**Background**

A company that runs exhibition halls, schools and waiting rooms needs a mobile camera patrol robot. By day it patrols indoor floors, sends pictures and screens visitors for raised skin temperature. By night it disinfects shut, empty rooms without chemicals. The maker is a small sheet-metal and welding shop that will build 40 a year.

**Goals**

- Patrol at 0.5 m/s for 8 hours on one charge.
- Look at faces, in heat and in visible light, from between 1,350 and 1,700 mm above the floor and at 2.5 m distance.
- Give a second view that is aimed separately at counters and floor.
- Disinfect without danger to anyone. Whatever could harm people must stop within 1 second of a door opening or the outside stop being pressed. The site's doors and outside stop report by radio.
- Let one person exchange the battery, and let a mechanic exchange wheels and motors with body and cameras in place.
- Be wheeled away by hand when it has no power.

**Constraints**

- Drive through gaps 450 mm wide. Length at most 950 mm, height at most 1,750 mm.
- Mass at most 55 kg, so that two people can load it into a van.
- Floors are dry: polished tile, short carpet and ramps of 1 in 12. The robot must stop before stairs and any other drop of 50 mm or more.
- An emergency stop to ISO 13850, within reach of a standing person.
- Charge overnight, within 10 hours, from the company's own chargers (28.8 V, 4 A).
- Parts and labour below 11,000 euros each.
- There is no money for moulds or press tools. The shop's welded frames hold ±1 mm.

## Design

**What the brief asks in numbers**

I size the drive for the full 55 kg. On a 1 in 12 ramp, with 1 m/s² of acceleration and 2 % rolling drag, the robot needs 55 × (0.81 + 1 + 0.2) = 111 N. On wheels of 127 mm radius that is 111 × 0.127 / 2 = 7.0 N m each.

A 450 mm gap, less 25 mm a side for steering, leaves 400 mm for the robot, swinging castors included.

I estimate the centre of mass at 165 mm ahead of the rear axle and 389 mm high.

**Standing and steering in a narrow gap**

1. *Two driven wheels at the rear, two castors in front.* A single castor would be cheaper. On the same 224 mm track, with the castor turned to the worst side, its tipping line passes 112 − 145 × 165/482 = 62 mm beside the centre of mass, which tips at 9°. With two castors, also turned to the worst side, it is 92 mm and 13°.

2. *No suspension.* The diagonals of the four wheels cross at least 225 mm ahead of the axle, however the castors stand. The centre of mass lies behind that point, so at steady speed both driven wheels keep their load on an uneven floor. A quick stop shifts the load forward by 389 × 1.5 / 9.81 = 59 mm, to 224, and a 1 in 12 descent by 32 mm more, past the crossing. One wheel can then lift, so speed and braking downhill must be cut. The rubber pad between each castor housing and the floor plate is too stiff to give any travel.

3. *Castors that pass under the skirt.* Each sweeps 83 mm about its swivel, so the widest sweep is 2 × (88 + 83) = 342 mm. The body is 290 mm wide.

4. *Anti-tip rollers.* Two rollers hang 22 mm clear of the floor behind the axle. They touch when the nose rises by about 9°; the balance point, with the centre of mass above the axle, is at atan(165 / (389 − 127)) = 32°.

**Getting two motors between two wheels**

5. *Motors above the wheels, with belts.* Each gear motor with brake and encoder is 52 + 60 + 28 + 16 = 156 mm long. Two in line on the axle need 312 mm, but even a 400 mm robot has only 400 − 2 × 46 = 308 mm between its tyres. So the motors lie across the tower, one ahead of the axle and one behind, and each tail passes through the opposite axle plate.

6. *Torque.* 0.18 N m × 30 × 45/27 × 0.84 = 7.56 N m at each wheel, against 7.0. At 3,000 rpm the wheel turns at 60 rpm, or 0.8 m/s; the drivers hold it to 0.5. The AT5 belt bears 850 N. Peak torque pulls 15 / 0.0358 = 420 N, and the holding brake 700 N.

7. *Bearings.* Each shaft runs in two sealed 6003 bearings. With three times the wheel's static load and the brake's belt pull together, the outer one takes about 2.7 kN, against a static rating of about 3.2 kN.

8. *One drive cassette.* Both axle plates are welded to common cross bars and carry wheels, belts and motors. With motor leads and release cables off and four M6 screws out, it drops from under the body. Its plates stand 86 mm apart over an 80 mm frame: 3 mm a side, of which 1 mm remains when both weldments are at their limits.

**A body without moulds**

9. *Welded aluminium sheet, 2 mm for the walls and 4 mm for ledge and deck.* A moulded shell would need tools that 40 a year can't pay for. Every surface is therefore flat or rolled to one radius. In steel of the same thickness the body, about 6.9 kg, would gain some 13 kg and break the mass limit.

10. *Electronics around the motors.* Driver plates slide into the tower on both sides of the frame, above the motors, where there is room anyway. A bay of their own would lengthen the robot.

11. *Battery low, under the hood.* A 25.6 V, 38 Ah lithium iron phosphate pack, 215 mm high, suits the chargers. It lifts straight out once the hood and two straps are off.

**Cameras at face height**

12. *A fixed mast.* One height serves the range asked for, so a lift would add only cost and play. The mast is 95 mm square 6063 tube with 2.5 mm walls. A 100 N pull at the cameras bends it by 98 N m at the lamp windows near its foot; with 24,600 mm³ of section left, that is 4 MPa.

13. *A stock camera housing with our own face.* Ordinary glass stops heat rays, so a milled face carries one germanium and one glass window. Milling a whole housing would cost far more.

14. *An eyeball camera below it* gives the second view. It is aimed by hand and locked with a screw.

**Light that must never meet a person**

15. *Two 32 W UV-C lamps,* one on each side of the mast, since the mast shades whatever lies behind it. All four pins are in the lower cap, so no lamp wire has to reach its upper end.

16. *A bought safety controller decides.* Lamps need a turned key, wheels at rest, shut doors reported by radio, and nobody within 6 m of four radars. The light can harm out to 30 m, so in larger rooms presence sensors must watch the rest and report by the same radio, at the site's cost if the company agrees; otherwise the lamps must stay off there. The maker's own control board can only ask.

17. *Edges.* A quick stop takes 0.5 × 0.06 + 0.5² / (2 × 1.5) = 0.113 m. The front floor sensors look 245 mm ahead of trailing castors, and still 179 mm ahead of castors that haven't yet swung round. They trip at a drop of 30 mm; the brow of a 1 in 12 ramp shows them only about 22 mm.

**Leads that move**

- Motor leads loop for the belt's adjustment.
- Leads to hood, service panel and control plate hang in loops, so each cover comes 100 mm off before it is unplugged.
- The top camera's lead snakes inside the mast and pays out as the head tilts.
- Two Bowden cables join one lever at the tail to both brakes. There are no hoses.

**How the pieces are made**

- Frame and cassette: S235 tube sawn, plates laser-cut, MIG welded. Their joining holes are drilled after welding through one jig, so cassettes interchange.
- Body and hood: 5052 sheet, laser-cut, rolled, bent, TIG welded and powder coated.
- Mast and head sleeve: sawn and milled 6063 tube.
- Bearing housings and rims: turned 6061. Wheel shafts: turned C45.
- Belt guards, lamp keepers, arch caps and lead comb: printed PA12, which needs no tool.
- Castor pads, arch and mast grommets: cut from EPDM sheet.
- Shelf, switch panel, driver plates, battery tray and brackets: laser-cut 5052, bent where needed.
- Camera face: milled 6061. Rim rings: laser-cut S235. Spacers: turned from bar.
- Two circuit boards: FR4, etched and fitted with parts.
- Bought: gear motors, belts, pulleys, tyres, castors, battery, computer, drivers, safety units, sensors, turret camera, camera housing and lamps.

**Order of assembly**

1. Weld, drill and coat the frame, cassette, body, hood and mast.
2. Fit castors, floor sensors, the wired switch panel, battery tray and shelf to the frame.
3. Lower the body over the frame and screw its tabs from below.
4. Build the cassette on the bench and lift it in from below.
5. Bolt on the wired mast; fit lamps, sleeve, turret, top camera and control plate.
6. Slide in the driver plates from the tail, then fit the battery, service panel and hood.

**Check against the brief**

- Speed 0.5 m/s: met; the motors allow 0.8.
- 8 hours: a 30 Ah pack would give 768 Wh / 95 W = 8.1 h when new, but only 6.5 h at 80 % of its capacity. At 80 % the 38 Ah pack still gives 38 × 25.6 × 0.8 / 95 = 8.2 h, for some 2 kg more. That is 2 % to spare on an estimate, so 8 hours isn't shown for an aged pack; to be tested. The 95 W must be measured before the pack is ordered; above 97 W loads must be cut, since a larger pack would charge too slowly.
- Camera height: met, 1,516 mm, between 1,350 and 1,700. Screening at 2.5 m: to be tested.
- Second view: met, from 1,387 mm; it dips by up to 38°, to the floor 1.8 m ahead.
- Lamps out within 1 s: designed for 0.5 s; to be tested with the site's doors. How well they disinfect is to be tested too.
- Exchange of battery and drives: met. Eight screws free the 8.9 kg battery and, with the robot on trestles, four free the drive cassette once motor leads and release cables are off.
- Wheeling by hand: one lever frees both brakes; the push it takes through the 50:1 gearing is to be tested.
- 450 mm gap: the robot fits, with 342 mm at the widest sweep; bumper and folded side supports must keep within 400. But its range sensors watch a path 400 mm wide, so it must line up within 25 mm; to be tested. Length 820 mm, or up to 950 with the bumper, and height 1,573 mm, or about 1,610 mm with the top camera tipped fully down: met.
- Mass: 51 kg by a piece-by-piece sum, without side supports and bumper. Only 4 kg is left for both, so they must be designed to that weight before 55 kg can be called met; to be weighed.
- Ramps: torque met, with 3.5 N m a wheel for a steady climb against 7.5 rated, and 7.0 with acceleration against a peak of 15. With the castors at the foot of a 1 in 12 ramp, the slope is 80 mm high at the far end of the range sensors' field, so the field's lower edge is taught at 100 mm there; whether they let the robot on is to be tested. The range sensors miss any obstacle that stays below that edge. For those that reach the lidar's beam, about 95 mm up, the computer stops the robot from 0.5 m away; lower ones go unseen, so the bumper must also reach below the beam without hiding it. Downhill stops on polished tile are longer, and are to be tested.
- Drops: met on level floor by calculation, with a trip at 30 mm against 50 and a stop of 113 mm within 179; to be tested.
- Emergency stop: latching, 1,150 mm high, with a separate reset. Assessment to ISO 13850 is still to be done.
- Charging: with the main switch off, 38 / 4 = 9.5 h of the 10 from empty, and longer as the current tapers at the end; to be tested with the company's chargers. Left on, the computer alone takes 1 A of the 4, and 10 h is missed. Once the pack has aged, a full patrol empties it, so the control board asks for the lamps only after a charge. A run of 20 minutes then takes at least 2 × 32 / 3 = 21 Wh, and the aged pack can spare only 38 × 25.6 × 0.8 − 8 × 95 = 18 Wh, so the robot must be charged again before it patrols.
- Cost: not costed; parts and labour must be priced against the 11,000 euros before release. Rolled sheet, printed small parts, the stock camera housing and bought castors serve it.

Weak spots, of which I accept only the last:

- The narrow track and tall mast let the robot tip sideways at 13 to 16°, as the castors stand, or under about 30 N at the head. Side supports must stand out in the open, with range sensors that watch their full width, and fold in for narrow gaps; the supports' reach has to be worked out and tested against a leaning person, without tripping passers-by.
- There is no bumper. Contact is felt through motor current, at about 100 N. A pressure-sensitive bumper round the skirt must trigger the quick stop. It can't give way for the whole stop, 113 mm ahead and 48 mm from 0.3 m/s in reverse, since the length allowed leaves it 950 − 820 = 130 mm; so it must be soft enough to keep the force on a trapped leg harmless, which has to be worked out and tested.
- In the running gear only bearings and reducers are sealed, so wet floors are ruled out.

**Still too easy to push over**

The model that follows has neither the side supports, with their range sensors, nor the bumper. Without them the robot isn't safe among people, and both hold up its release. Nor does it show the presence sensors for larger rooms, where the lamps stay off until the company agrees to them.

design.py (build123d, millimetres) builds the pieces and their assembly, and ends with product, the parts list, where each made piece names the folder of its shop programs. Its other words: bodies: what moves as one, the first standing still; joins: how the copies of a body hold; joints: a tree, each at 0 in the pose drawn; stops: copies that meet at the end of a range; couples: gears, screws, belts and cables; rolls: how it runs on the floor; cables: drawn only; order: each copy with the way it comes from, and how far; show: about six seconds of the product at work; along: threaded on before the wire is fixed; yearly: how many are made in a year; spec: the ratings, loads, sizes and flows of such a product; drives: what moves each axis. Part 1 of 5:

FILE: design.py
"""Camera patrol robot. The nose points to -x; the origin is on the floor under the rear axle."""

import math
from functools import cache

from build123d import *


# ---- Threads and screws
PITCH = {3: 0.5, 4: 0.7, 5: 0.8, 6: 1, 8: 1.25, 10: 1.5, 16: 1.5}
CLEAR = {3: 3.4, 4: 4.5, 5: 5.5, 6: 6.6, 8: 8.2}
PLAY = {4: 5, 5: 7, 6: 7}  # wide holes, where a screw meets a weldment
CLINCH = {3: (4.2, 6.3, 1.5), 4: (5.4, 7.9, 2), 5: (6.4, 8.7, 2), 6: (8.75, 11, 4)}  # hole, body, height of a self-clinching nut
WASHER = {4: (4.3, 9, 0.8), 5: (5.3, 10, 1), 6: (6.4, 12, 1.6)}  # ISO 7089: bore, outside, thickness
RIVET_NUT_HOLE, RIVET_NUT_HEAD, RIVET_NUT_L, RIVET_NUT_THREAD = 6, 1, 10, 4.5  # M4, flat head
LARGE_WASHER = (5.3, 15, 1)  # ISO 7093 M5
TOOTHED_WASHER = (6.4, 11, 0.7)  # DIN 6798 A M6
PRESS = 0.012  # a bearing seat is so much under size

# ---- Body
SKIN = 2  # sheet of body and hood, bent at a radius of one thickness
LEAN = 1.5  # degrees by which skirt and tower lean in
SLOPE = math.tan(math.radians(LEAN))
SKIRT_Z, LEDGE_Z, DECK_Z = 102, 264, 520
SKIRT_HALF, NOSE_X, TAIL_X, NOSE_R = 145, -492, 183, 139.5
TOWER_FRONT, TOWER_REAR = -135, 160
SHELL_HALF, OPEN_HALF = 118, 112
PLATE, EDGE_R = 4, 3  # ledge and deck, and their rounded edges
DECK_FRONT = -172
SHELL_TOP = DECK_Z - PLATE
RELIEF = 5.5
TAB_T, TAB_W, TAB_XS, TAB_Y = 3, 30, (-430, -195), 121
PANEL_Z, PANEL_W, PANEL_H, PANEL_LAP = 396, 232, 232, 16
PANEL_SCREWS = [(y, z) for y in (-108, 108) for z in (-100, 0, 100)]
SONAR_Z, SWITCH_Z, RELEASE_Z, CHARGE_Z, ANTENNA_Y, ANTENNA_Z = 80, 42, -10, -62, 65, 55  # from the panel's middle
RADIO_AT, RADIO_D, RADIO_H = (-ANTENNA_Y, -ANTENNA_Z), 60, 18  # the lamps' radio interlock
CONTROL_HOLE, CHARGE_HOLE, ANTENNA_HOLE = 22.3, 20.2, 12.2

# ---- Hood
HOOD_Z, HOOD_TOP, HOOD_HALF, HOOD_TIP = 510, 619, 120.5, -613
BOW_R, BOW_ANGLE, BOW_BLEND = 150, 51.5, 6  # the blend into each side is an inside radius
BOW_X = HOOD_TIP + BOW_R
HOOD_REAR, HOOD_RAKE = -150, 28.5  # the foot of the sloping end, and its angle from upright
HOOD_SCREW_XS, HOOD_SCREW_Z, EAR_W, EAR_TOP = (-440, -257), 518, 30, 528
WINDOW_Z, WINDOW_H, WINDOW_ANGLE, GRILLE_LAP = 523, 71, 49.5, 5
GRILLE_T, GRILLE_HOLE, GRILLE_PITCH, GRILLE_ROWS, GRILLE_COLUMNS = 1, 5.5, 9.2, 8, 31
BAND_Z, BAND_H, BAND_ANGLE, FILTER_T = WINDOW_Z - HOOD_Z - GRILLE_LAP, WINDOW_H + 2 * GRILLE_LAP, BOW_ANGLE - 0.1, 3  # grille and filter, behind the window
SCREEN_X, SCREEN_L, SCREEN_W, SCREEN_LAP = -411, 165, 105, 6
SONAR_X, SONAR_D, SONAR_L = -515, 18, 16  # lies flush in the hood's top and looks up for what would meet the mast
RANGER, RANGER_LENS, RANGER_COLUMNS, RANGER_ROW = (14, 20, 10), 5, (5, 15, 25), 1  # each looks ahead through two holes of the grille

# ---- Frame
TUBE, TUBE_WALL, TUBE_R = 20, 2, 2.5
FLOOR_Z, FLOOR_T, FLOOR_HALF, FLOOR_REAR = 130, 3, 130, -140
FLOOR_TOP = FLOOR_Z + FLOOR_T
RAIL_Y, RAIL_FRONT, UPRIGHT_X = 30, -560, 115
FRAME_Z, FRAME_HALF = FLOOR_Z - TUBE, RAIL_Y + TUBE / 2
RAIL_L = -UPRIGHT_X - TUBE / 2 - RAIL_FRONT
HEAVY = 6  # the drive cassette, the frame's feet and the mast plate
UPRIGHT_L = SHELL_TOP - HEAVY - FRAME_Z
TIE_L, TIE_Z, UPRIGHT_NUT_ZS = 2 * RAIL_Y - TUBE, 225, (199, 352, 452)
TAIL_PLATE, TAIL_PLATE_X = (40, 160), UPRIGHT_X + TUBE / 2 + 20
TAB_Z = FLOOR_TOP + WASHER[5][2]  # shims under the body's tabs take up what the two weldments differ by

# ---- Drive cassette: both axle plates, welded to two foot bars and two jack bars. It slides up over the uprights
CASSETTE_GAP, WELD_LAND = 3, 6  # a side, since each weldment holds +-1; the plates reach so far below the foot bars, for a fillet of 4
CASSETTE_HALF, CASSETTE_SCREW_Y = FRAME_HALF + CASSETTE_GAP, 13
AXLE_PLATE_HALF, AXLE_PLATE_NECK, AXLE_PLATE_TOP, AXLE_PLATE_LOW = 124, 100, 202, -36
AXLE_PLATE_SHOULDER = -10  # the plate narrows from here up, to clear the tail plate with both weldments at their limits
FOOT_BAR_W, FOOT_BAR_Z = 30, FRAME_Z - HEAVY
JACK_BAR_W, JACK_BAR_AT, JACK_W, JACK_L = 24, 122, 30, 30  # the bar lies so far along the belt, and its screw so far out
ROLLER_X, ROLLER_Z, ROLLER_D, ROLLER_W, ROLLER_SLEEVE_L = 152, 47, 50, 18, 20  # the anti-tip rollers meet the floor when the nose rises by 9 degrees

# ---- Rear wheels. w runs outward along the axle from the middle of the robot
TYRE_R, TYRE_W, TRACK, TREAD_BLOCKS = 127, 46, 224, 56
RIM_W, RIM_R, RIM_SEAT_R, RIM_BARREL_R, RIM_LIP = 34, 81, 76, 64, 3  # bead seat of a 10 x 2 tyre, ETRTO 54-152
RIM_RING_R, RIM_RING_T, RIM_SCREW_R = 68, 4, 72
BEAD_SQUEEZE, FOAM_SQUEEZE = 0.75, 1.75  # the rim pinches each bead, and its seat presses in the foam that stands proud between them
WEB_IN, WEB_OUT = -4, 14
SPOKES, SPOKE_W, SPOKE_SLOT, SPOKE_ROOT, SPOKE_TIP, SPOKE_FILLET, SPOKE_ANGLE = 5, 22, 7, 27, 63, 4, -65
B6003, B6001 = (17, 35, 10, 22.8), (12, 28, 8, 17.1)  # bore, outside, width, inner ring
CARTRIDGE = dict(length=42, d=44, flange=76, flange_t=8, bearing=B6003, waist=30, circle=64, angles=(-22, 42, 106, 170))
CARTRIDGE_W = CASSETTE_HALF + HEAVY + CARTRIDGE["flange_t"]  # its outer face
SHAFT_D, COLLAR_D, COLLAR_T, KEY, KEY_L, KEY_SEAT = 15, 22, 2, 5, 16, 3  # ISO 773 key
PULLEY_W, PULLEY_L, PULLEY_HUB_L, PULLEY_FLANGE = CARTRIDGE_W + COLLAR_T, 31, 8, 1
HUB_W = TRACK / 2 + WEB_IN
SHAFT_START, SHAFT_END = CARTRIDGE_W - CARTRIDGE["length"] + 0.5, TRACK / 2 + WEB_OUT - 0.5
KEY_WS = (PULLEY_W + PULLEY_L / 2, SHAFT_END - KEY_L / 2 - 1)
END_WASHER_T, END_THREAD = 2.5, 12
# Belt 20 AT5/525: twelve teeth in mesh bear 850 N; the motor's peak pulls 420 N and the brake 700 N
BELT_PITCH, BELT_TEETH, BELT_WIDTH, BELT_BACK, BELT_LAND = 5, 105, 20, 0.9, 0.6
TOOTH_H, TOOTH_TIP, TOOTH_ROOT, TOOTH_PLAY = 1.2, 2.5, 3.6, 0.2
WHEEL_TEETH, MOTOR_TEETH, REDUCER_RATIO, BELT_ANGLE = 45, 27, 30, 110
WHEEL_PITCH_R, MOTOR_PITCH_R = (n * BELT_PITCH / (2 * math.pi) for n in (WHEEL_TEETH, MOTOR_TEETH))
FREE_BELT = (BELT_TEETH - (WHEEL_TEETH + MOTOR_TEETH) / 2) * BELT_PITCH
CENTRES = (FREE_BELT + math.sqrt(FREE_BELT**2 - 8 * (WHEEL_PITCH_R - MOTOR_PITCH_R) ** 2)) / 4
BELT_TILT = math.asin((WHEEL_PITCH_R - MOTOR_PITCH_R) / CENTRES)
BELT_RUN = CENTRES * math.cos(BELT_TILT)
MOTOR_U, MOTOR_V = CENTRES * math.cos(math.radians(BELT_ANGLE)), CENTRES * math.sin(math.radians(BELT_ANGLE))
MOTOR_D, REDUCER_L, MOTOR_L, BRAKE_L, ENCODER_L = 57, 52, 60, 28, 16
OUTPUT_D, OUTPUT_KEY, REDUCER_D, REDUCER_BOSS, REDUCER_CIRCLE = 12, 4, 56, 22, 46
BRAKE_D, BRAKE_ARM_R, BRAKE_ARM_SWING, BRAKE_LUG = 46, 36, 20, 28  # the hand release turns a cam ring on the brake
RELEASE_SWING, RELEASE_DRUM_R, RELEASE_CASE_D, RELEASE_CASE_L = 90, 8, 50, 20
SLACKEN, TIGHTEN = 8, 2  # the motor's travel in its slots: down until the belt lifts over the flange, and up
BELT_W = PULLEY_W + (PULLEY_L - PULLEY_HUB_L) / 2
GUARD_WALL, GUARD_REACH, GUARD_BORE, GUARD_GAP, GUARD_ANGLES, GUARD_THREAD = 2, 130, 43, 0.5, (230, 310), 7
GUARD_R, GUARD_W, GUARD_LID_W = CARTRIDGE["flange"] / 2 + 0.1, CASSETTE_HALF + HEAVY + GUARD_GAP, PULLEY_W + PULLEY_L - PULLEY_HUB_L + 2

# ---- Castors
CASTOR_X, CASTOR_Y, CASTOR_TURNS = -482, 88, (131, 109)
CASTOR_R, CASTOR_W, TRAIL = 50, 24, 33
CASTOR_HUB_R, CASTOR_HUB_W, CASTOR_DISH_R, CASTOR_RING_R, CASTOR_AXLE_D = 33, 22, 28, 20, 8
CASTOR_RIB = [(CASTOR_HUB_R, 3), (CASTOR_HUB_R + 4, 4)]  # the tread is moulded on over this dovetail
FORK_T, FORK_GAP, CROWN_Z, CROWN_T, CROWN_BACK, CROWN_FRONT = 3, 32, 113, 3, -22, 28
FORK_TOP = CROWN_Z + CROWN_T
FORK_LEG = [(CROWN_BACK, FORK_TOP + 1), (CROWN_BACK, 102, 10), (8, 50, 40), (55, 17, 12), (68, 40, 12), (40, 64, 25), (CROWN_FRONT, 102, 10), (CROWN_FRONT, FORK_TOP + 1)]
SPARE_AXLE, FORK_SLOT_AT, FORK_SLOT, FORK_SLOT_ANGLE = (47, 39), (19, 74), (28, 11), 115
CASTOR_HOUSING = dict(length=40, d=36, flange=70, flange_t=8, bearing=B6001, waist=23, circle=54, angles=(45, 135, 225, 315))
CASTOR_PAD, PAD_SQUEEZE, RING_T, STEM_HEAD, STEM_THREAD = 5, 1, 2, (20, 4), 16
PAD_SLEEVE_D, PAD_SLEEVE_L, PAD_COLLAR_D, PAD_COLLAR_T, PAD_HOLE = 9, FLOOR_T + CASTOR_PAD - PAD_SQUEEZE, 14, 2, 9.3
CASTOR_HOUSING_Z = FORK_TOP + RING_T
STEM_SEAT = CROWN_T + CASTOR_HOUSING["length"] + 2 * RING_T - 1

# ---- Battery, shelf and electrics
BATTERY_X, BATTERY, BATTERY_SOCKET_X, BATTERY_SOCKET = -351, (197, 166, 215), 86, (18, 36, 18)  # it stands under the hood's opening, with nothing above it
TRAY_T, TRAY_HALF, TRAY_LIP = 2, 102, 25
STRAP_T, STRAP_W, STRAP_DX, STRAP_Y, STRAP_FOAM = 4, 25, 62, 91, 3
BATTERY_Z = FLOOR_TOP + TRAY_T
POST_D, POST_L, POST_THREAD = 14, 172, 20
STRAP_POST_L = BATTERY[2] + STRAP_FOAM - 1  # the straps' foam is squeezed by a third
POSTS = [(-552, -55), (-552, 55), (-466, -13), (-466, 13)]
BUFFER_D, BUFFER_H, BUFFER_STUD = 20, 20, 18
SHELF_Z, SHELF_T, SHELF_HALF, SHELF_REAR = FLOOR_TOP + POST_L + BUFFER_H, 4, 105, -456
SHELF_TOP = SHELF_Z + SHELF_T
FOOT_T, PLUG_H = 2, 10  # mounting feet of the bought units, and their keyed plugs
NETWORK = dict(at=(-504.5, 46), size=(60, 90, 25), holes=[(0, -50), (0, 50)], plugs=dict(zip(("computer", "supply", "turret", "head"), [(22, y) for y in (-30, -10, 10, 30)])))
INERTIAL = dict(at=(-508, -32), size=(30, 30, 14), holes=[(-20, 0), (20, 0)], plugs=dict(computer=(0, 0)))
CONVERTER_5 = dict(at=(-500, -75), size=(46, 32, 18), holes=[(-28, 0), (28, 0)], plugs=dict(display=(-12, 0), supply=(12, 0)))
BRACKET_X, BRACKET_T, BRACKET_HALF, BRACKET_FOOT, BRACKET_TOP = -535, 3, 88, 28, 606
COMPUTER = dict(at=(0, 128), size=(150, 104, 48), holes=[(x, y) for x in (-80, 80) for y in (-36, 36)], plugs=dict(zip(
    ("left", "lidar", "speaker", "inertial", "display", "network", "supply", "link", "right"), [(x, -42) for x in range(-60, 61, 15)])))
FAN_Y, FAN, FAN_T, FAN_BORE, FAN_PITCH = 41, 80, 25, 76, 71.5
SPEAKER_Y, SPEAKER, SPEAKER_BORE, SPEAKER_PITCH, VENT_Z = -46, 66, 61, 53, 558

# The switch panel stands before the tower and faces the nose; its x runs to the left, and its y is the height.
SWITCH_PANEL_T, SWITCH_PANEL_W, SWITCH_PANEL_LOW, SWITCH_PANEL_TOP = 3, 200, 190, 462
SWITCH_PANEL_X = -UPRIGHT_X - TUBE / 2 - RIVET_NUT_HEAD - SWITCH_PANEL_T
FUSE_BLOCK = dict(at=(-38, 315), size=(100, 56, 22), holes=[(-55, 0), (55, 0)], plugs=dict(zip(
    ("board", "switch", "plus", "minus", "safety", "12 V", "frame", "5 V", "charge", "drive"), [(x, y) for y in (21, -21) for x in range(-40, 41, 20)])))
CONTACTOR = dict(at=(62, 303), size=(44, 56, 52), holes=[(-27, 0), (27, 0)], plugs=dict(right=(-12, 18), left=(12, 18), feed=(-12, 0), coil=(12, 0), lamps=(12, -18)))
LAMP_RELAY = dict(at=(70, 238), size=(40, 44, 30), holes=[(0, -27), (0, 27)], plugs=dict(coil=(-10, 12), feed=(10, 12), right=(-10, -12), left=(10, -12)))
CHARGE_DIODE = dict(at=(18, 240), size=(30, 44, 20), holes=[(0, -27), (0, 27)], plugs=dict(battery=(0, 12), socket=(0, -12)))
CONVERTER_12 = dict(at=(-48, 243), size=(74, 74, 32), holes=[(-42, 0), (42, 0)], plugs=dict(supply=(-24, -28), network=(0, -28), computer=(24, -28)))
SAFETY = dict(at=(60, 395), size=(72, 100, 40), holes=[(0, -55), (0, 55)], plugs=dict(zip(
    ("controls", "radars", "panel", "link", "right driver", "right tail", "tail sonar", "hood", "right flank", "right nose", "supply", "contactor", "left driver", "left tail", "left flank", "left nose", "relay"),
    [(x, y) for x in (-22, 0, 22) for y in range(40, -41, -16)])))
# The leads to the service panel snap into a comb on the panel's top edge; edging covers both its sides, where the drivers' leads pass.
COMB_W, COMB_T, COMB_LEG, COMB_H, COMB_PINCH, COMB_NECK = 44, 4, 14, 12, 0.3, 0.85  # the neck is a share of the lead's diameter
COMB_MOUTH, COMB_FLARE = 1, 30  # depth and half angle of each neck's lead-in
COMB_SCREWS, OVER_Z = [(u, SWITCH_PANEL_TOP - 8) for u in (-12, 12)], SWITCH_PANEL_TOP + 7
COMB_LEADS = dict(left=(-17, 2.8), charge=(-11, 5), switch=(-3, 7), panel=(5, 5), sonar=(11, 3), right=(17, 2.8))  # y and diameter; left and right are the antennas'
EDGING_Z, EDGING_L, EDGING_WALL, EDGING_GRIP = 340, 116, 1, 3
BOARD_AT, BOARD, BOARD_T, STANDOFF_H, STANDOFF_STUD = (-38, 400), (120, 90), 1.6, 8, 6
BOARD_HOLES = [(x, y) for x in (-55, 55) for y in (-40, 40)]
BOARD_PLUGS = dict(supply=(-38, 37), safety=(-10, 37), bus_right=(18, 37), bus_left=(38, 37), link=(-53, 0), fan=(-38, -37), light_right=(-19, -37), light_left=(0, -37))

# Under the floor. The lidar hangs ahead of both castors. Eight floor sensors ring the wheels: their spots lie 245 ahead of the castors,
# 190 behind the axle, and 60 to 85 outside the tyres' track.
LIDAR_X, LIDAR_D, LIDAR_H, LIDAR_EARS = -575, 38, 42, 25
CLIFF_W, CLIFF_H, CLIFF_EARS, CLIFF_ANGLE = 14, 22, 13, 45
CLIFF_PAIRS = dict(nose=(-578, 62, 0), corner=(-545, 95, 60), flank=(-160, 105, 90), tail=(TAIL_PLATE_X, 60, 115))  # x, y, and degrees outward from straight ahead
LIGHT_X, LIGHT_Y, LIGHT_L, LIGHT_EARS = -290, 68, 200, 105

# Each driver plate slides in through the service opening, until its tongue stands in the switch panel.
DRIVER_PLATE_Z, DRIVER_PLATE, DRIVER_PLATE_T, TONGUE_W = 415, (246, 150), 3, 30
DRIVER_PLATE_HOLES = [(UPRIGHT_X, z - DRIVER_PLATE_Z) for z in UPRIGHT_NUT_ZS[1:]]
DRIVER_PLATE_TRAVEL = 4  # slots for the thumb screws take up the frame's +-2 between front and rear uprights
DRIVER = dict(at=(20, 0), size=(130, 70, 28), holes=[(x, y) for x in (-70, 70) for y in (-25, 25)], plugs=dict(power=(0, 17), bus=(-20, 5), stop=(20, -5)))
DRIVER_OUTLETS = (38, 10, -15)  # phases, brake and encoder, on its lower edge
BALLAST = dict(at=(0, 58), size=(130, 32, 24), holes=[(-70, 0), (70, 0)], plugs=dict(supply=(0, 0)))
BALLAST_OUTLET, LAMP_PLUG = (10, 14), (12, 9)  # the lamp's socket, on the end that faces the service opening; its lead has this plug at both ends

# ---- Mast and lamps
MAST_X, MAST, MAST_WALL, MAST_R, MAST_TOP = 22, 95, 2.5, 3, 1350
FLANGE, FLANGE_T, BOLT_SQUARE, BOLT_OFFSET, MAST_BORE = 162, 5, 72, 24, 68
MAST_GROMMET_D, MAST_GROMMET_T, SLIT = 80, 5, 0.6  # lies in the deck, squeezed to its thickness
MAST_CABLES = dict(head=(6, 7, 6), turret=(-6, -6, 4), controls=(-18, 14, 6), radars=(9, -14, 4), left=(24, -14, 5), right=(24, 14, 5))  # from the mast's middle, and diameter
MAST_Z = DECK_Z + FLANGE_T
MAST_BOLTS = [p for x, y in ((BOLT_SQUARE, -BOLT_SQUARE), (BOLT_OFFSET, -BOLT_SQUARE)) for p in ((x, y), (y, -x), (-x, -y), (-y, x))]
ARCH_Z, ARCH_R, ARCH_H, ARCH_CORNER, ARCH_SEAL, ARCH_LAP = 1269, 19, 22, 2.5, 2.5, 3
RADAR, RADAR_Z = (28, 14, 6), ARCH_Z + 9  # one looks out through each arch's nylon cap
LAMP_D, LAMP_L, LAMP_CAP_D, LAMP_CAP, LAMP_OFF, LAMP_Z = 15, 692, 18.5, 16, 12, 556  # G24T5L/4: a T5 tube with all four pins in its lower cap
LAMP_TOP = LAMP_Z + LAMP_L
HOLDER, HOLDER_FLOOR, HOLDER_Z, HOLDER_SCREW_Z = (30, 23, 34), 16, 529, 546
PLUG_WINDOW, PLUG_WINDOW_Z = (14, 11, 3), 535.5  # behind each holder, passes its lead's plug
KEEPER_Z, KEEPER_D, KEEPER_GRIP, KEEPER_TOP = 1260, 23, 8, ARCH_Z - 2  # it ends under the arch, out of the radar's sight
LAMP_PAD_D, LAMP_PAD_T, LAMP_PAD_ROOM = 18, 8, 6  # foam in the keeper, squeezed by a quarter, takes up +-1.5 of lamp, mast and heat
CONTROLS_Y, CONTROLS_Z, CONTROLS, CONTROLS_WINDOW, CONTROL_PITCH = 13, 1100, (62, 186), (44, 150), 50  # on the mast's rear wall
CONTROLS_SCREWS = [(0, -84), (0, 84)]
COUPLER, COUPLER_PITCH = (34, 40, 16), 16  # joins the cameras' own leads to the mast's, behind the controls
SLEEVE, SLEEVE_WALL, SLEEVE_Z, SLEEVE_TOP, SLEEVE_SCREW_Z = 100, 2, 1297, 1471, 1317
GROMMET_Y, GROMMET_Z, GROMMET_HOLE, GROMMET_BORE = -25, 1375, 20, 15  # a network plug passes

# ---- Turret. Its z runs forward from the sleeve
TURRET_Z, TURRET_DIP, TURRET_HOLE = 1387, 35, 72
BASE_D, BASE_T, BASE_STEP, BASE_CIRCLE, BASE_BORE, BASE_TOP = 106, 8, 1.5, 96, 60, 27
BASE_NOTCHES = (-12, 15, 165, 192)
NECK_D, NECK_L, TURRET_SWING = 14, 44, 38  # the ball's cable neck meets the rim of its seat
TURRET_THREAD, TURRET_PITCH, THREAD_END, THREAD_RELIEF = 82, 1.5, 21, 3.5
BALL_R, BALL_WALL, BALL_AT, BALL_FACE, BALL_SPLIT, BEZEL_D, BEZEL_Z = 40, 3, 51, 31.5, -17, 57, 25.5
TURRET_COLLAR_D, COLLAR_Z, COLLAR_TAPER_Z, COLLAR_TOP, COLLAR_NOSE_D, LOCK_ANGLE = 88, 9.5, 30, 63, 84, 52
COLLAR_SLOT, COLLAR_SLOT_ANGLE = (18, 3.5), 70
BALL_GLASS_D, GLASS_T, LENS_D = 46, 2, 24
RING_BOARD_D, RING_BOARD_Z, RING_LAMP_R, RING_LAMPS = 56, 18, 17.3, 12

# ---- Top camera. Its z counts from the underside of the housing
HEAD_Z, HEAD_FRONT, HEAD_REAR = 1475, -106, 152
HEAD_OUTLINE = [(-77, 0, 8), (77, 0, 8), (77, 50, 30), (61, 82, 8), (0, 87, 300), (-61, 82, 8), (-77, 50, 30)]
HEAD_WALL, HEAD_FLOOR, CAP_T, SPIGOT, SPIGOT_PLAY = 3, 5, 8, 4, 0.4
CORD, GROOVE_W, GROOVE_DEPTH, GROOVE_INSET = 1.5, 2, 1.15, 1.9  # each cap's O-ring is squeezed by 23 %
HOUSING_X, HOUSING_L = HEAD_FRONT + CAP_T, HEAD_REAR - HEAD_FRONT - 2 * CAP_T
EYE_Y, EYE_Z, EYE_D, EYE_GLASS_D, EYE_LIP, EYE_RING_D, EYE_RING_DEPTH = 32, 41, 48, 52, 1.5, 56, 0.5
TIE_RODS, ROD_DEPTH = [(-66, 13), (66, 13), (-53, 73), (53, 73)], 6
SHIELD_T, SHIELD_HEM, SHIELD_CREASE, SHIELD_SHOULDER, SHIELD_APEX, SHIELD_R = 1.5, (82, 33), (85, 55), (64, 88), 102, 250
SHIELD_SIDE = [(-111, 33), (-149, 86), (-149, 105), (157, 105), (157, 52), (149, 33)]
SHIELD_SCREW_X, SHIELD_SCREW_Z, SHIELD_SCREW_L, SHIELD_BOSS_D, SHIELD_REST_X, SHIELD_SWING = 75, 44, 12, 9, 135, 107
HINGE_HALF, HINGE_Z, HINGE_H, HINGE_REACH, HINGE_PIN, HINGE_SCREW_Y, HINGE_SCREW_Z = 21, 74, 17, 29, (-128, 84), 9, 79
BLOCK_L, BLOCK_PLAY, BLOCK_SCREW_Y = 13, 0.3, 10
CARRIER_T, CARRIER_HALF, CARRIER_Z, CARRIER_REAR, CARRIER_SCREW_ZS = 2, 58, 16, 102, (26, 62)
CARRIER_X = HEAD_FRONT + CAP_T + SPIGOT
MODULE_SCREW_XS, CAMERA_BOARD_X, CAMERA_BOARD, CAMERA_BOARD_PITCH = (-55, -25), 45, 50, 42
GLAND_X, GLAND_Y, GLAND_H = 118, -25, 23
CAMERA_FOOT_T, CAMERA_FOOT_FRONT, CAMERA_FOOT_REAR, CAMERA_FOOT_H = 3, -21, 66, 64
CAMERA_FOOT_SCREWS = [(x, y) for x in (-8, 53) for y in (-28, 24)]
PIVOT_X, PIVOT_Z, CLAMP_R, CLAMP_ANGLE, TILT_UP, TILT_DOWN = -12, 1459, 55, -38, 2, 15

BASE = (Align.CENTER, Align.CENTER, Align.MIN)
CUT = Mode.SUBTRACT


# ---- Shared sketches and features

def polar(r, degrees):
    return r * math.cos(math.radians(degrees)), r * math.sin(math.radians(degrees))


def square(pitch):
    return [(x * pitch / 2, y * pitch / 2) for x in (-1, 1) for y in (-1, 1)]


def shifted(points, by):
    return [(x + by[0], y + by[1]) for x, y in points]


def blended(corners, closed=False):
    """Lines through the corners (u, v), with a tangent arc at each one given as (u, v, radius)."""
    spots, runs = [Vector(c[0], c[1]) for c in corners], []
    for k, corner in enumerate(corners):
        p = spots[k]
        if len(corner) < 3:
            runs.append((p, None, p))
            continue
        a, b = (spots[k - 1] - p).normalized(), (spots[(k + 1) % len(spots)] - p).normalized()
        half, r = math.acos(a.dot(b)) / 2, corner[2]
        runs.append((p + a * (r / math.tan(half)), p + (a + b).normalized() * (r / math.sin(half) - r), p + b * (r / math.tan(half))))
    lines = [Edge.make_line(a[2], b[0]) for a, b in zip(runs, runs[1:] + runs[:closed]) if (a[2] - b[0]).length > 1e-6]
    return lines + [Edge.make_three_point_arc(*run) for run in runs if run[1] is not None]


def face_of(edges):
    face = Face(Wire(edges))
    return face if face.normal_at().Z > 0 else -face


def outline(corners):
    return face_of(blended(corners, closed=True))


def bent(corners, t):
    """The section of a bent sheet that lies to the left of the corners; a third number is the inside radius."""
    spots = [Vector(c[0], c[1]) for c in corners]
    ways = [(b - a).normalized() for a, b in zip(spots, spots[1:])]
    near, far = [], []
    for corner, p, a, b in zip(corners, spots, ways[:1] + ways, ways + ways[-1:]):
        q = p + Vector(-a.Y - b.Y, a.X + b.X) * (t / (1 + a.dot(b)))
        left = a.cross(b).Z > 0
        near.append((p.X, p.Y, *(r + t * left for r in corner[2:])))
        far.append((q.X, q.Y, *(r + t * (not left) for r in corner[2:])))
    return face_of(blended(near) + blended(far) + [Edge.make_line(near[k][:2], far[k][:2]) for k in (0, -1)])


def turned(profile):
    """Revolves (radius, z) corners about z."""
    revolve(Plane.XZ * outline(profile), Axis.Z)


def holes(d, points, plane=Plane.XY, depth=None):
    with Locations(plane), Locations(*points):
        Hole(d / 2, depth)


def tapped(d, depth, points, plane=Plane.XY):
    """Blind threads, drilled two pitches deeper."""
    holes(d, points, plane, depth)
    holes(d - PITCH[d], points, plane, depth + 2 * PITCH[d])


def block(x0, x1, y0, y1, z0, z1, mode=Mode.ADD):
    with Locations((x0, y0, z0)):
        Box(x1 - x0, y1 - y0, z1 - z0, align=Align.MIN, mode=mode)


def rod(d, z0, z1, points=((0, 0),), mode=Mode.ADD):
    with Locations(*[(x, y, z0) for x, y in points]):
        Cylinder(d / 2, z1 - z0, align=BASE, mode=mode)


def flange_screws(housing):
    return [polar(housing["circle"] / 2, a) for a in housing["angles"]]


def half_width(z):
    """Of skirt and tower, outside."""
    return SKIRT_HALF - (z - SKIRT_Z) * SLOPE


def leaning(inset, z0, z1):
    """The section across x between the two leaning sides."""
    d = inset / math.cos(math.radians(LEAN))
    return outline([(d - half_width(z0), z0), (half_width(z0) - d, z0), (half_width(z1) - d, z1), (d - half_width(z1), z1)])


def round_nosed(half, rear):
    return outline([(rear, -half), (rear, half), (NOSE_X - half, half, half), (NOSE_X - half, -half, half)])


# ---- Body: welded from sheet, ground flush and powder coated

def back_profile():
    """The tail's outside, from the skirt's edge up to the deck."""
    return [(TAIL_X, SKIRT_Z), (TAIL_X - (LEDGE_Z - SKIRT_Z) * SLOPE, LEDGE_Z, SKIN), (TOWER_REAR, LEDGE_Z, SKIN), (TOWER_REAR, SHELL_TOP)]


def skirt_room(inset):
    """What the skirt encloses, inset from its outside."""
    tip = NOSE_X - SKIRT_HALF + inset / math.cos(math.radians(LEAN))
    with BuildPart() as nose:
        extrude(Plane.YZ.offset(tip - 10) * leaning(inset, SKIRT_Z - 10, LEDGE_Z + 10), amount=TAIL_X - tip + 20)
        split(bisect_by=Plane((tip, 0, SKIRT_Z), z_dir=(1, 0, -SLOPE)))
        fillet(nose.faces().sort_by(Axis.X)[0].edges().sort_by(Axis.Y)[::3], NOSE_R - inset)
    return nose.part


def tower_room(inset):
    with BuildPart() as tower:
        extrude(Plane.YZ.offset(TOWER_FRONT + inset) * leaning(inset, LEDGE_Z - 10, SHELL_TOP + 10), amount=TAIL_X - TOWER_FRONT)
        fillet(tower.faces().sort_by(Axis.X)[0].edges().sort_by(Axis.Y)[::3], 2 * SKIN - inset)
    return tower.part


def make_skirt():
    # One sheet: both sides of the tower, rolled round the nose. The leaning nose is two quarter rolls
    seat, slit = LEDGE_Z - PLATE, TOWER_FRONT + RELIEF
    foot, step, neck, top = back_profile()
    with BuildPart() as tower:
        add(tower_room(0))
        add(tower_room(SKIN), mode=CUT)
        block(TOWER_FRONT - 10, TOWER_FRONT + 10, -OPEN_HALF, OPEN_HALF, 0, DECK_Z + 10, CUT)
        block(TOWER_FRONT - 10, slit, -SKIRT_HALF, SKIRT_HALF, 0, LEDGE_Z, CUT)
    with BuildPart() as skirt:
        add(skirt_room(0))
        add(skirt_room(SKIN), mode=CUT)
        block(2 * NOSE_X, slit, -SKIRT_HALF, SKIRT_HALF, seat, DECK_Z, CUT)
        add(tower.part)
        side = outline([(2 * NOSE_X, SKIRT_Z), foot, (*step[:2], 2 * SKIN), neck, top, (2 * NOSE_X, SHELL_TOP)])
        extrude(Plane.XZ * side, amount=2 * SKIRT_HALF, both=True, mode=Mode.INTERSECT)
    return skirt.part


def ledge_outline(rear):
    half = half_width(LEDGE_Z - PLATE)
    return outline([(rear, -half), (rear, half), (NOSE_X - half, half, NOSE_R), (NOSE_X - half, -half, NOSE_R)])


def make_ledge():
    rear = TOWER_FRONT + RELIEF - 0.2
    with BuildPart() as ledge:
        extrude(ledge_outline(rear), amount=PLATE)
        fillet([e for e in ledge.edges().group_by(Axis.Z)[-1] if e.center().X < rear - 1], EDGE_R)
        extrude(round_nosed(OPEN_HALF, rear + 10), amount=PLATE, mode=CUT)
    return ledge.part


def make_shell():
    height, side = SHELL_TOP - LEDGE_Z, Plane.XZ
    with BuildPart() as shell:
        extrude(round_nosed(SHELL_HALF, TOWER_FRONT), amount=EAR_TOP - LEDGE_Z)
        extrude(round_nosed(SHELL_HALF - SKIN, TOWER_FRONT + 10), amount=EAR_TOP - LEDGE_Z, mode=CUT)
        with BuildSketch(side):
            with Locations((NOSE_X, height + 10)):
                Rectangle(-2 * NOSE_X, 20)
            with Locations(*[(x, height) for x in HOOD_SCREW_XS]):  # ears for the hood's screws
                RectangleRounded(EAR_W, 2 * (EAR_TOP - SHELL_TOP), 4, mode=CUT)
        extrude(amount=SKIRT_HALF, both=True, mode=CUT)
        holes(CLINCH[4][0], [(x, HOOD_SCREW_Z - LEDGE_Z) for x in HOOD_SCREW_XS], side)
    return shell.part


def make_back():
    with BuildPart() as back:
        extrude(Plane.XZ * bent(back_profile(), SKIN), amount=SKIRT_HALF, both=True)
        extrude(Plane.YZ * leaning(SKIN + 0.03, SKIRT_Z, SHELL_TOP), amount=2 * TAIL_X, mode=Mode.INTERSECT)
        with BuildSketch(Plane.YZ):
            with Locations((0, PANEL_Z)):  # service opening
                RectangleRounded(PANEL_W - 2 * PANEL_LAP, PANEL_H - 2 * PANEL_LAP, 10)
            with Locations(*shifted(PANEL_SCREWS, (0, PANEL_Z))):
                Circle(CLINCH[4][0] / 2)
        extrude(amount=2 * TAIL_X, mode=CUT)
    return back.part


def make_deck():
    half, corner = half_width(SHELL_TOP), 2 * SKIN
    left = [(TOWER_REAR, -half, corner), (TOWER_FRONT, -half, corner), (TOWER_FRONT, -SHELL_HALF, corner + 2), (DECK_FRONT, -SHELL_HALF, corner)]
    with BuildPart() as deck:
        extrude(outline(left + [(x, -y, r) for x, y, r in left[::-1]]), amount=PLATE)
        fillet(deck.edges().group_by(Axis.Z)[-1], EDGE_R)
        holes(MAST_GROMMET_D + 1, [(MAST_X, 0)])
        holes(CLEAR[6], shifted(MAST_BOLTS, (MAST_X, 0)))
    return deck.part


def make_body_tab():
    # Stands out from the inside of the skirt
    reach = half_width(TAB_Z + TAB_T) - SKIN - TAB_Y
    with BuildPart() as tab:
        extrude(outline([(-TAB_W / 2, reach), (-TAB_W / 2, OPEN_HALF - TAB_Y, 4), (TAB_W / 2, OPEN_HALF - TAB_Y, 4), (TAB_W / 2, reach)]), amount=TAB_T)
        Hole(CLINCH[5][0] / 2)
    return tab.part


def make_service_panel():
    # Closes the tower's back; nothing on it stands out beyond the tail
    with BuildPart() as panel:
        with BuildSketch():
            RectangleRounded(PANEL_W, PANEL_H, 10)
        extrude(amount=SKIN)
        holes(CLEAR[4], PANEL_SCREWS)
        holes(SONAR_D + 0.2, [(0, SONAR_Z)])
        holes(CONTROL_HOLE, [(0, SWITCH_Z), (0, RELEASE_Z)])
        holes(CHARGE_HOLE, [(0, CHARGE_Z)])
        holes(ANTENNA_HOLE, [(-ANTENNA_Y, ANTENNA_Z), (ANTENNA_Y, ANTENNA_Z), RADIO_AT])
    return panel.part


# ---- Hood. Its pieces stand on the hood's lower edge, with the bow's centre on z

def hood_rear(z):
    return HOOD_REAR - BOW_X - z * math.tan(math.radians(HOOD_RAKE))


def hood_plan(inset):
    """Corners of the hood's outline, inset from its outside."""
    angle, half = math.radians(BOW_ANGLE), HOOD_HALF - inset
    apex = -(BOW_R - inset) / math.cos(angle)
    corner = apex + half * math.tan(angle)
    return [(hood_rear(0), half), (corner, half, BOW_BLEND), (apex, 0, BOW_R - SKIN), (corner, -half, BOW_BLEND), (hood_rear(0), -half)]


def bow(r, t, z, height, angle):
    """A band of the bow, t thick inside r, so many degrees to each side of the nose."""
    band = Plane.XZ * outline([(r - t, z), (r, z), (r, z + height), (r - t, z + height)])
    return Solid.revolve(Rot(0, 0, 180 - angle) * band, 2 * angle, Axis.Z)


def make_hood():
    height = HOOD_TOP - HOOD_Z
    with BuildPart() as hood:
        extrude(bent(hood_plan(0), SKIN), amount=height)
        split(bisect_by=Plane((hood_rear(0), 0, 0), z_dir=(-1, 0, -math.tan(math.radians(HOOD_RAKE)))))
        add(bow(BOW_R + 5, 10, WINDOW_Z - HOOD_Z, WINDOW_H, WINDOW_ANGLE), mode=CUT)
        holes(PLAY[4], [(x - BOW_X, HOOD_SCREW_Z - HOOD_Z) for x in HOOD_SCREW_XS], Plane.XZ)
    return hood.part


def make_hood_top():
    height, foot = HOOD_TOP - HOOD_Z, DECK_Z - HOOD_Z + 2
    with BuildPart() as top:
        section = bent([(hood_rear(foot), foot), (hood_rear(height), height, SKIN), (-BOW_R, height)], SKIN)
        extrude(Plane.XZ * section, amount=HOOD_HALF, both=True)
        extrude(outline(hood_plan(SKIN + 0.03)), amount=height, mode=Mode.INTERSECT)
        with BuildSketch():
            with Locations((SCREEN_X - BOW_X, 0)):
                RectangleRounded(SCREEN_L + 1, SCREEN_W + 1, 1)
        extrude(amount=height, mode=CUT)
        holes(SONAR_D + 0.2, [(SONAR_X - BOW_X, 0)])
    return top.part


def behind_window(r, t):
    return bow(r, t, BAND_Z, BAND_H, BAND_ANGLE)


def grille_holes():
    """Angle and height of each hole."""
    step, middle = 2 * WINDOW_ANGLE / (GRILLE_COLUMNS + 0.6), BAND_Z + BAND_H / 2
    return [(180 + step * (c - (GRILLE_COLUMNS - 1) / 2), middle + GRILLE_PITCH * (k - (GRILLE_ROWS - 1) / 2 + (c % 2 - 0.5) / 2)) for c in range(GRILLE_COLUMNS) for k in range(GRILLE_ROWS)]


def make_grille():
    r = BOW_R - SKIN
    with BuildPart() as grille:
        add(behind_window(r, GRILLE_T))
        with Locations(*[Plane((*polar(r, a), z), x_dir=(0, 0, 1), z_dir=(*polar(1, a), 0)) for a, z in grille_holes()]):
            Hole(GRILLE_HOLE / 2, 2 * GRILLE_T)
    return grille.part


# Angle and height of each range sensor, midway between its two holes, and the height and half angle of its window in the filter
RANGER_SEATS = [(a, z + GRILLE_PITCH / 2) for a, z in (grille_holes()[c * GRILLE_ROWS + RANGER_ROW] for c in RANGER_COLUMNS)]
FILTER_WINDOW_H, FILTER_WINDOW_ANGLE = RANGER[1] + 2, 3.2


def make_grille_filter():
    r = BOW_R - SKIN - GRILLE_T
    with BuildPart() as mat:
        add(behind_window(r, FILTER_T))
        for angle, z in RANGER_SEATS:
            add(Rot(0, 0, angle - 180) * bow(r + 1, FILTER_T + 2, z - FILTER_WINDOW_H / 2, FILTER_WINDOW_H, FILTER_WINDOW_ANGLE), mode=CUT)
    return mat.part


def make_range_sensor():
    """Looks along z. Its adhesive face follows the grille, and its two lenses stand in the grille's holes"""
    width, height, depth = RANGER
    r = BOW_R - SKIN - GRILLE_T
    with BuildPart() as sensor:
        block(-width / 2, width / 2, -height / 2, height / 2, -depth, 0)
        with Locations((0, 0, -r)):
            Cylinder(r, height, rotation=(90, 90, 0), mode=Mode.INTERSECT)
        rod(RANGER_LENS, -1, GRILLE_T - 0.2, [(0, -GRILLE_PITCH / 2), (0, GRILLE_PITCH / 2)])
    return sensor.part


# ---- Frame

def frame_tube(length):
    with BuildPart() as tube:
        with BuildSketch():
            RectangleRounded(TUBE, TUBE, TUBE_R)
            RectangleRounded(TUBE - 2 * TUBE_WALL, TUBE - 2 * TUBE_WALL, TUBE_R - TUBE_WALL, mode=CUT)
        extrude(amount=length)
    return tube.part


def make_rail():
    return frame_tube(RAIL_L)


def make_tie():
    return frame_tube(TIE_L)


UPRIGHT_HOLES = [z - FRAME_Z for z in UPRIGHT_NUT_ZS]


def make_upright():
    with BuildPart() as upright:
        add(frame_tube(UPRIGHT_L))
        holes(RIVET_NUT_HOLE, [(0, z) for z in UPRIGHT_HOLES], Plane.XZ.offset(TUBE / 2), 2 * TUBE_WALL)
    return upright.part


CASTORS = [(CASTOR_X, -CASTOR_Y), (CASTOR_X, CASTOR_Y)]
TABS = [(x, y) for y in (-TAB_Y, TAB_Y) for x in TAB_XS]
CASTOR_SCREWS = [p for castor in CASTORS for p in shifted(flange_screws(CASTOR_HOUSING), castor)]
STRAP_POSTS = [(BATTERY_X + x, y) for x in (-STRAP_DX, STRAP_DX) for y in (-STRAP_Y, STRAP_Y)]
LIDAR_SCREWS = [(LIDAR_X - LIDAR_EARS, 0), (LIDAR_X + LIDAR_EARS, 0)]
LIGHT_SCREWS = [(LIGHT_X + x, y) for y in (-LIGHT_Y, LIGHT_Y) for x in (-LIGHT_EARS, LIGHT_EARS)]
CLIFF_SEATS = {name: [(x, way * y, -way * aim) for way in (-1, 1)] for name, (x, y, aim) in CLIFF_PAIRS.items()}
CLIFF_SCREWS = {name: [p for x, y, aim in pair for p in shifted([polar(-CLIFF_EARS, aim), polar(CLIFF_EARS, aim)], (x, y))] for name, pair in CLIFF_SEATS.items()}
FLOOR_SCREWS = LIDAR_SCREWS + LIGHT_SCREWS + CLIFF_SCREWS["nose"] + CLIFF_SCREWS["corner"] + CLIFF_SCREWS["flank"]
TAIL_SCREWS = shifted(CLIFF_SCREWS["tail"], (-TAIL_PLATE_X, 0))
CASSETTE_SCREWS = [(0, -CASSETTE_SCREW_Y), (0, CASSETTE_SCREW_Y)]


def make_floor_plate():
    with BuildPart() as floor:
        extrude(round_nosed(FLOOR_HALF, FLOOR_REAR), amount=FLOOR_T)
        fillet(floor.edges().filter_by(Axis.Z).group_by(Axis.X)[-1], 5)
        holes(CASTOR_HOUSING["d"] + 0.5, CASTORS)
        holes(PAD_HOLE, CASTOR_SCREWS)
        holes(PLAY[5], TABS)
        holes(CLEAR[6], POSTS + STRAP_POSTS)
        holes(3, FLOOR_SCREWS)
    return floor.part


def make_tail_plate():
    with BuildPart() as plate:
        with BuildSketch():
            RectangleRounded(*TAIL_PLATE, 4)
        extrude(amount=FLOOR_T)
        holes(3, TAIL_SCREWS)
    return plate.part


def cross_bar(width, length, hole, points):
    with BuildPart() as bar:
        Box(width, length, HEAVY, align=BASE)
        holes(hole, points)
    return bar.part


def make_frame_foot():
    """Lies between the feet of two uprights, and takes two of the cassette's four screws."""
    return cross_bar(TUBE, TIE_L, 6, CASSETTE_SCREWS)


def make_mast_plate():
    with BuildPart() as plate:
        with BuildSketch():
            end, waist, half = UPRIGHT_X + TUBE / 2 + 6, FRAME_HALF + 6, FLANGE / 2 + 2
            front, rear = MAST_X - half, MAST_X + half
            left = [(end, -waist, 4), (rear, -half, 8), (front, -half, 8), (-end, -waist, 4)]
            add(outline(left + [(x, -y, r) for x, y, r in left[::-1]]))
            with Locations((-82, 0)):
                RectangleRounded(42, 56, 8, mode=CUT)
            for way in (-1, 1):
                with Locations((MAST_X - way * BOLT_OFFSET, -way * 52)):
                    RectangleRounded(52, 20, 8, mode=CUT)
        extrude(amount=HEAVY)
        holes(MAST_BORE, [(MAST_X, 0)])
        holes(6, shifted(MAST_BOLTS, (MAST_X, 0)))
    return plate.part


# ---- Drive cassette
# With the robot on trestles, its motor leads and release cables off and four screws out, it drops out with wheels, belts and motors.

REDUCER_SCREWS = [polar(REDUCER_CIRCLE / 2, BELT_ANGLE + a) for a in range(45, 360, 90)]
AXLE_SCREWS = flange_screws(CARTRIDGE)
KEY_HOLES = [(-u, v) for u, v in AXLE_SCREWS]  # let a hexagon key through to the other side's screws


def make_axle_plate():
    """The wheel's cartridge slides up into the fork. The motor slides in its slots, and the other motor's tail in the oval window."""
    half, neck, fork, travel = AXLE_PLATE_HALF, AXLE_PLATE_NECK, CARTRIDGE["d"] / 2 + 0.15, SLACKEN + TIGHTEN
    u, v = polar(CENTRES + (TIGHTEN - SLACKEN) / 2, BELT_ANGLE)
    low = FOOT_BAR_Z - WELD_LAND - TYRE_R
    left = [(-fork, fork, fork), (-fork, AXLE_PLATE_LOW, 4), (-neck, low, 20), (-half, low, 2), (-half, AXLE_PLATE_SHOULDER, 20), (-neck, 90, 20), (-neck, AXLE_PLATE_TOP, 30)]
    with BuildPart() as plate:
        with BuildSketch():
            add(outline(left + [(-x, y, r) for x, y, r in left[::-1]]))
            add(outline([(50, -4, 8), (106, -4, 8), (82, 82, 20), (82, 102, 8), (10, 102, 8)]), mode=CUT)
            add(outline([(-46, -4, 8), (-108, -4, 8), (-80, 92, 5)]), mode=CUT)
            with Locations((u, v)):
                SlotCenterToCenter(travel, REDUCER_BOSS + 0.4, BELT_ANGLE, mode=CUT)
                with Locations(*REDUCER_SCREWS):
                    SlotCenterToCenter(travel, HEAVY, BELT_ANGLE, mode=CUT)
            with Locations((-u, v)):
                SlotCenterToCenter(travel, MOTOR_D + 5, -BELT_ANGLE, mode=CUT)
        extrude(amount=HEAVY)
        holes(HEAVY, AXLE_SCREWS + KEY_HOLES)
    return plate.part


def make_foot_bar():
    """Welded to the plates from below only: its top is the seat of two uprights, and has no bead."""
    return cross_bar(FOOT_BAR_W, 2 * CASSETTE_HALF, PLAY[6], CASSETTE_SCREWS)


def make_jack_bar():
    """Its screw pushes the gear motor up to tension the belt, and keeps it from creeping back."""
    return cross_bar(JACK_BAR_W, 2 * CASSETTE_HALF, 6, [(0, JACK_W)])


def make_roller_arm():
    front, rear = UPRIGHT_X - FOOT_BAR_W / 2, UPRIGHT_X + FOOT_BAR_W / 2
    with BuildPart() as arm:
        extrude(outline([(front, FOOT_BAR_Z), (ROLLER_X - 6, ROLLER_Z - 14, 10), (ROLLER_X + 21, ROLLER_Z - 14, 10), (rear, FOOT_BAR_Z)]), amount=HEAVY)
        holes(CLEAR[6], [(ROLLER_X, ROLLER_Z)])
    return arm.part

def make_tip_roller():
    r, low = ROLLER_D / 2, 0.5
    with BuildPart() as roller:
        turned([(5.1, low), (r, low, 4), (r, low + ROLLER_W, 4), (5.1, low + ROLLER_W)])
    return roller.part


def make_roller_sleeve():
    with BuildPart() as bush:
        rod(10, 0, ROLLER_SLEEVE_L)
        rod(16, ROLLER_SLEEVE_L - 1, ROLLER_SLEEVE_L)
        Hole(3.1)
    return bush.part


# ---- Wheel drives

def bearing_housing(size):
    """A flanged housing for two bearings, with its flange on z = 0."""
    _, outside, width, _ = size["bearing"]
    length, seat, waist, r, flange, t, c = size["length"], (outside - PRESS) / 2, size["waist"] / 2, size["d"] / 2, size["flange"] / 2, size["flange_t"], 0.5
    with BuildPart() as housing:
        turned([(seat + c, 0), (flange - c, 0), (flange, c), (flange, t - c), (flange - c, t), (r, t), (r, length - c), (r - c, length), (seat + c, length),
                (seat, length - c), (seat, length - width), (waist, length - width), (waist, width), (seat, width), (seat, c)])
    return housing.part


def flipped(points):
    return [(u, -v) for u, v in points]


def guard_plane(r, angle, z):
    """Square to a radius, at one of the belt guard's screws."""
    return Plane((*polar(r, angle), z), z_dir=(*polar(1, angle), 0))


GUARD_SEATS = [guard_plane(CARTRIDGE["flange"] / 2, -angle, CARTRIDGE["flange_t"] / 2) for angle in GUARD_ANGLES]


def make_axle_housing():
    with BuildPart() as housing:
        add(bearing_housing(CARTRIDGE))
        holes(5, flipped(AXLE_SCREWS))
        holes(HEAVY, flipped(KEY_HOLES))
        for seat in GUARD_SEATS:
            tapped(3, GUARD_THREAD, [(0, 0)], seat)
    return housing.part


GUARD_SCREWS = [guard_plane(GUARD_R + GUARD_WALL, angle, CARTRIDGE_W - CARTRIDGE["flange_t"] / 2 - GUARD_W) for angle in GUARD_ANGLES]


def make_belt_guard():
    # Covers the wheel's pulley and the lower run of the belt, and comes down with the wheel
    def trough(r, reach):
        return Rot(0, 0, BELT_ANGLE) * outline([(reach, -r), (reach, r), (-r, r, r), (-r, -r, r)])

    depth = GUARD_LID_W - GUARD_W
    with BuildPart() as guard:
        extrude(trough(GUARD_R + GUARD_WALL, GUARD_REACH), amount=depth + GUARD_WALL)
        extrude(trough(GUARD_R, GUARD_REACH + 1), amount=depth, mode=CUT)
        Hole(GUARD_BORE / 2)
        for screw in GUARD_SCREWS:
            holes(CLEAR[3], [(0, 0)], screw, 2 * GUARD_WALL)
    return guard.part


def make_wheel_shaft():
    # z is the distance from the middle of the robot
    seat, r, collar, c = B6003[0] / 2, SHAFT_D / 2 - 0.01, COLLAR_D / 2, 0.5
    with BuildPart() as shaft:
        turned([(0, SHAFT_START), (seat - c, SHAFT_START), (seat, SHAFT_START + c), (seat, CARTRIDGE_W), (collar, CARTRIDGE_W), (collar, PULLEY_W),
                (r, PULLEY_W), (r, SHAFT_END - c), (r - c, SHAFT_END), (0, SHAFT_END)])
        with BuildSketch(Plane.YZ.offset(SHAFT_D / 2 - KEY_SEAT)):
            with Locations(*[(0, w) for w in KEY_WS]):
                SlotOverall(KEY_L, KEY, 90)
        extrude(amount=KEY, mode=CUT)
        tapped(6, END_THREAD, [(0, 0)], Plane.XY.offset(SHAFT_END))
        tapped(6, END_THREAD, [(0, 0)], Plane.XY.offset(SHAFT_START))
    return shaft.part


SPACERS = {  # bore, outside, length
    "axle": (17.2, COLLAR_D, CARTRIDGE["length"] - 2 * B6003[2]),
    "wheel": (15.2, COLLAR_D, HUB_W - PULLEY_W - PULLEY_L),
    "stem": (12.2, 17, CASTOR_HOUSING["length"] - 2 * B6001[2]),
    "stem ring": (12.2, 17, RING_T),
}


def sleeve(bore, outside, length):
    with BuildPart() as ring:
        with BuildSketch():
            Circle(outside / 2)
            Circle(bore / 2, mode=CUT)
        extrude(amount=length)
    return ring.part


def make_axle_spacer():
    return sleeve(*SPACERS["axle"])


def make_wheel_spacer():
    return sleeve(*SPACERS["wheel"])


def make_end_washer():
    return sleeve(CLEAR[6], COLLAR_D, END_WASHER_T)


def rim_windows():
    """The openings between and within the five twin spokes."""
    with BuildSketch() as windows:
        Circle(SPOKE_TIP)
        with PolarLocations(SPOKE_TIP / 2, SPOKES):
            Rectangle(SPOKE_TIP + 2, SPOKE_W, mode=CUT)
        fillet(windows.vertices(), SPOKE_FILLET)
        with PolarLocations((SPOKE_ROOT + SPOKE_TIP) / 2, SPOKES):
            SlotOverall(SPOKE_TIP - SPOKE_ROOT, SPOKE_SLOT)
    return windows.sketch


RIM_SCREWS = [polar(RIM_SCREW_R, a) for a in range(0, 360, 360 // SPOKES)]
BEAD_W = RIM_W / 2 - RIM_LIP


def make_rim():
    """A split rim: the tyre slides onto its seat from outside, and the ring is its outer flange."""
    half, bore, c = RIM_W / 2, SHAFT_D / 2, 0.5
    with BuildPart() as rim:
        turned([(bore + c, WEB_IN), (RIM_BARREL_R, WEB_IN), (RIM_BARREL_R, -half), (RIM_R - c, -half), (RIM_R, c - half), (RIM_R, -BEAD_W), (RIM_SEAT_R, -BEAD_W),
                (RIM_SEAT_R, BEAD_W - c), (RIM_SEAT_R - c, BEAD_W), (RIM_RING_R, BEAD_W), (RIM_RING_R, half - c), (RIM_RING_R - c, half), (RIM_BARREL_R + 1.5, half),
                (RIM_BARREL_R, WEB_OUT), (bore, WEB_OUT), (bore, WEB_IN + c)])
        extrude(rim_windows(), amount=RIM_W, both=True, mode=CUT)
        block(0, bore + 2.3, -KEY / 2, KEY / 2, -half, half, CUT)  # ISO 773 keyway
        holes(CLEAR[4], RIM_SCREWS)
    return rim.part


def make_rim_ring():
    # Five screws from the wheel's inner side draw it onto the rim and squeeze both beads
    with BuildPart() as ring:
        add(sleeve(2 * RIM_RING_R + 0.4, 2 * RIM_R, RIM_RING_T))
        holes(4, RIM_SCREWS)
    return ring.part


def make_tyre():
    half, bead = TYRE_W / 2, BEAD_W + BEAD_SQUEEZE
    wall = [(RIM_SEAT_R - FOAM_SQUEEZE, bead - 6), (RIM_SEAT_R, bead - 3), (RIM_SEAT_R, bead), (RIM_R, bead), (RIM_R + 0.5, half - 4.5), (85, half - 2.5), (86, half - 3.5), (101, half + 0.9, 30), (113, half - 2), (113.5, half - 1.4)]
    side = wall + [(TYRE_R - 6, half - 4, 9), (TYRE_R - 1, 9), (TYRE_R - 4, 8), (TYRE_R - 4, 6), (TYRE_R, 5.5)]
    with BuildPart() as tyre:
        turned(side + [(r, -z, *rest) for r, z, *rest in side[::-1]])
        with PolarLocations(TYRE_R - 4, TREAD_BLOCKS), Locations((0, 0, half - 4), (0, 0, 4 - half)):
            Box(14, 3.5, 10, mode=CUT)
    return tyre.part


def pulley(teeth, flange, hub, bore, key, key_depth):
    """AT5, for a belt of 20."""
    r, face = teeth * BELT_PITCH / (2 * math.pi) - BELT_LAND, PULLEY_HUB_L + PULLEY_FLANGE
    floor, tip, root = -TOOTH_H - 0.05, TOOTH_TIP / 2 + TOOTH_PLAY, TOOTH_ROOT / 2 + TOOTH_PLAY
    with BuildPart() as wheel:
        with BuildSketch(Plane.XY.offset(face)):
            Circle(r)
            with PolarLocations(r, teeth):
                add(outline([(floor, -tip), (0, -root), (0, root), (floor, tip)]), mode=CUT)
        extrude(amount=PULLEY_L - face - PULLEY_FLANGE)
        rod(hub, 0, PULLEY_HUB_L)
        rod(flange, PULLEY_HUB_L, face)
        rod(flange, PULLEY_L - PULLEY_FLANGE, PULLEY_L)
        Hole(bore / 2)
        block(0, bore / 2 + key_depth, -key / 2, key / 2, 0, PULLEY_L, CUT)
    return wheel.part


def make_wheel_pulley():
    return pulley(WHEEL_TEETH, 74, 40, SHAFT_D, KEY, 2.3)


def make_motor_pulley():
    with BuildPart() as wheel:
        add(pulley(MOTOR_TEETH, 48, 27, OUTPUT_D, OUTPUT_KEY, 1.8))
        holes(5, [(0, PULLEY_HUB_L / 2)], Plane.YZ.offset(OUTPUT_D), OUTPUT_D / 2)
    return wheel.part


def on_belt(s, h):
    """The point s along the belt from where it leaves the wheel's pulley, h outside the pitch line."""
    lead, small = math.pi / 2 - BELT_TILT, MOTOR_PITCH_R * (math.pi - 2 * BELT_TILT)
    s %= BELT_TEETH * BELT_PITCH
    if s < BELT_RUN:
        return (WHEEL_PITCH_R + h) * math.cos(lead) + s * math.sin(lead), (WHEEL_PITCH_R + h) * math.sin(lead) - s * math.cos(lead)
    if s < BELT_RUN + small:
        x, y = polar(MOTOR_PITCH_R + h, math.degrees(lead - (s - BELT_RUN) / MOTOR_PITCH_R))
        return CENTRES + x, y
    if s < 2 * BELT_RUN + small:
        x, y = on_belt(2 * BELT_RUN + small - s - 1e-9, h)
        return x, -y
    return polar(WHEEL_PITCH_R + h, math.degrees(-lead - (s - 2 * BELT_RUN - small) / WHEEL_PITCH_R))


def belt_loop(h):
    (x0, y0), (x1, y1) = on_belt(0, h), on_belt(BELT_RUN, h)
    return face_of([Edge.make_line((x0, y0), (x1, y1)), Edge.make_three_point_arc((x1, y1), (CENTRES + MOTOR_PITCH_R + h, 0), (x1, -y1)),
                    Edge.make_line((x1, -y1), (x0, -y0)), Edge.make_three_point_arc((x0, -y0), (-WHEEL_PITCH_R - h, 0), (x0, y0))])
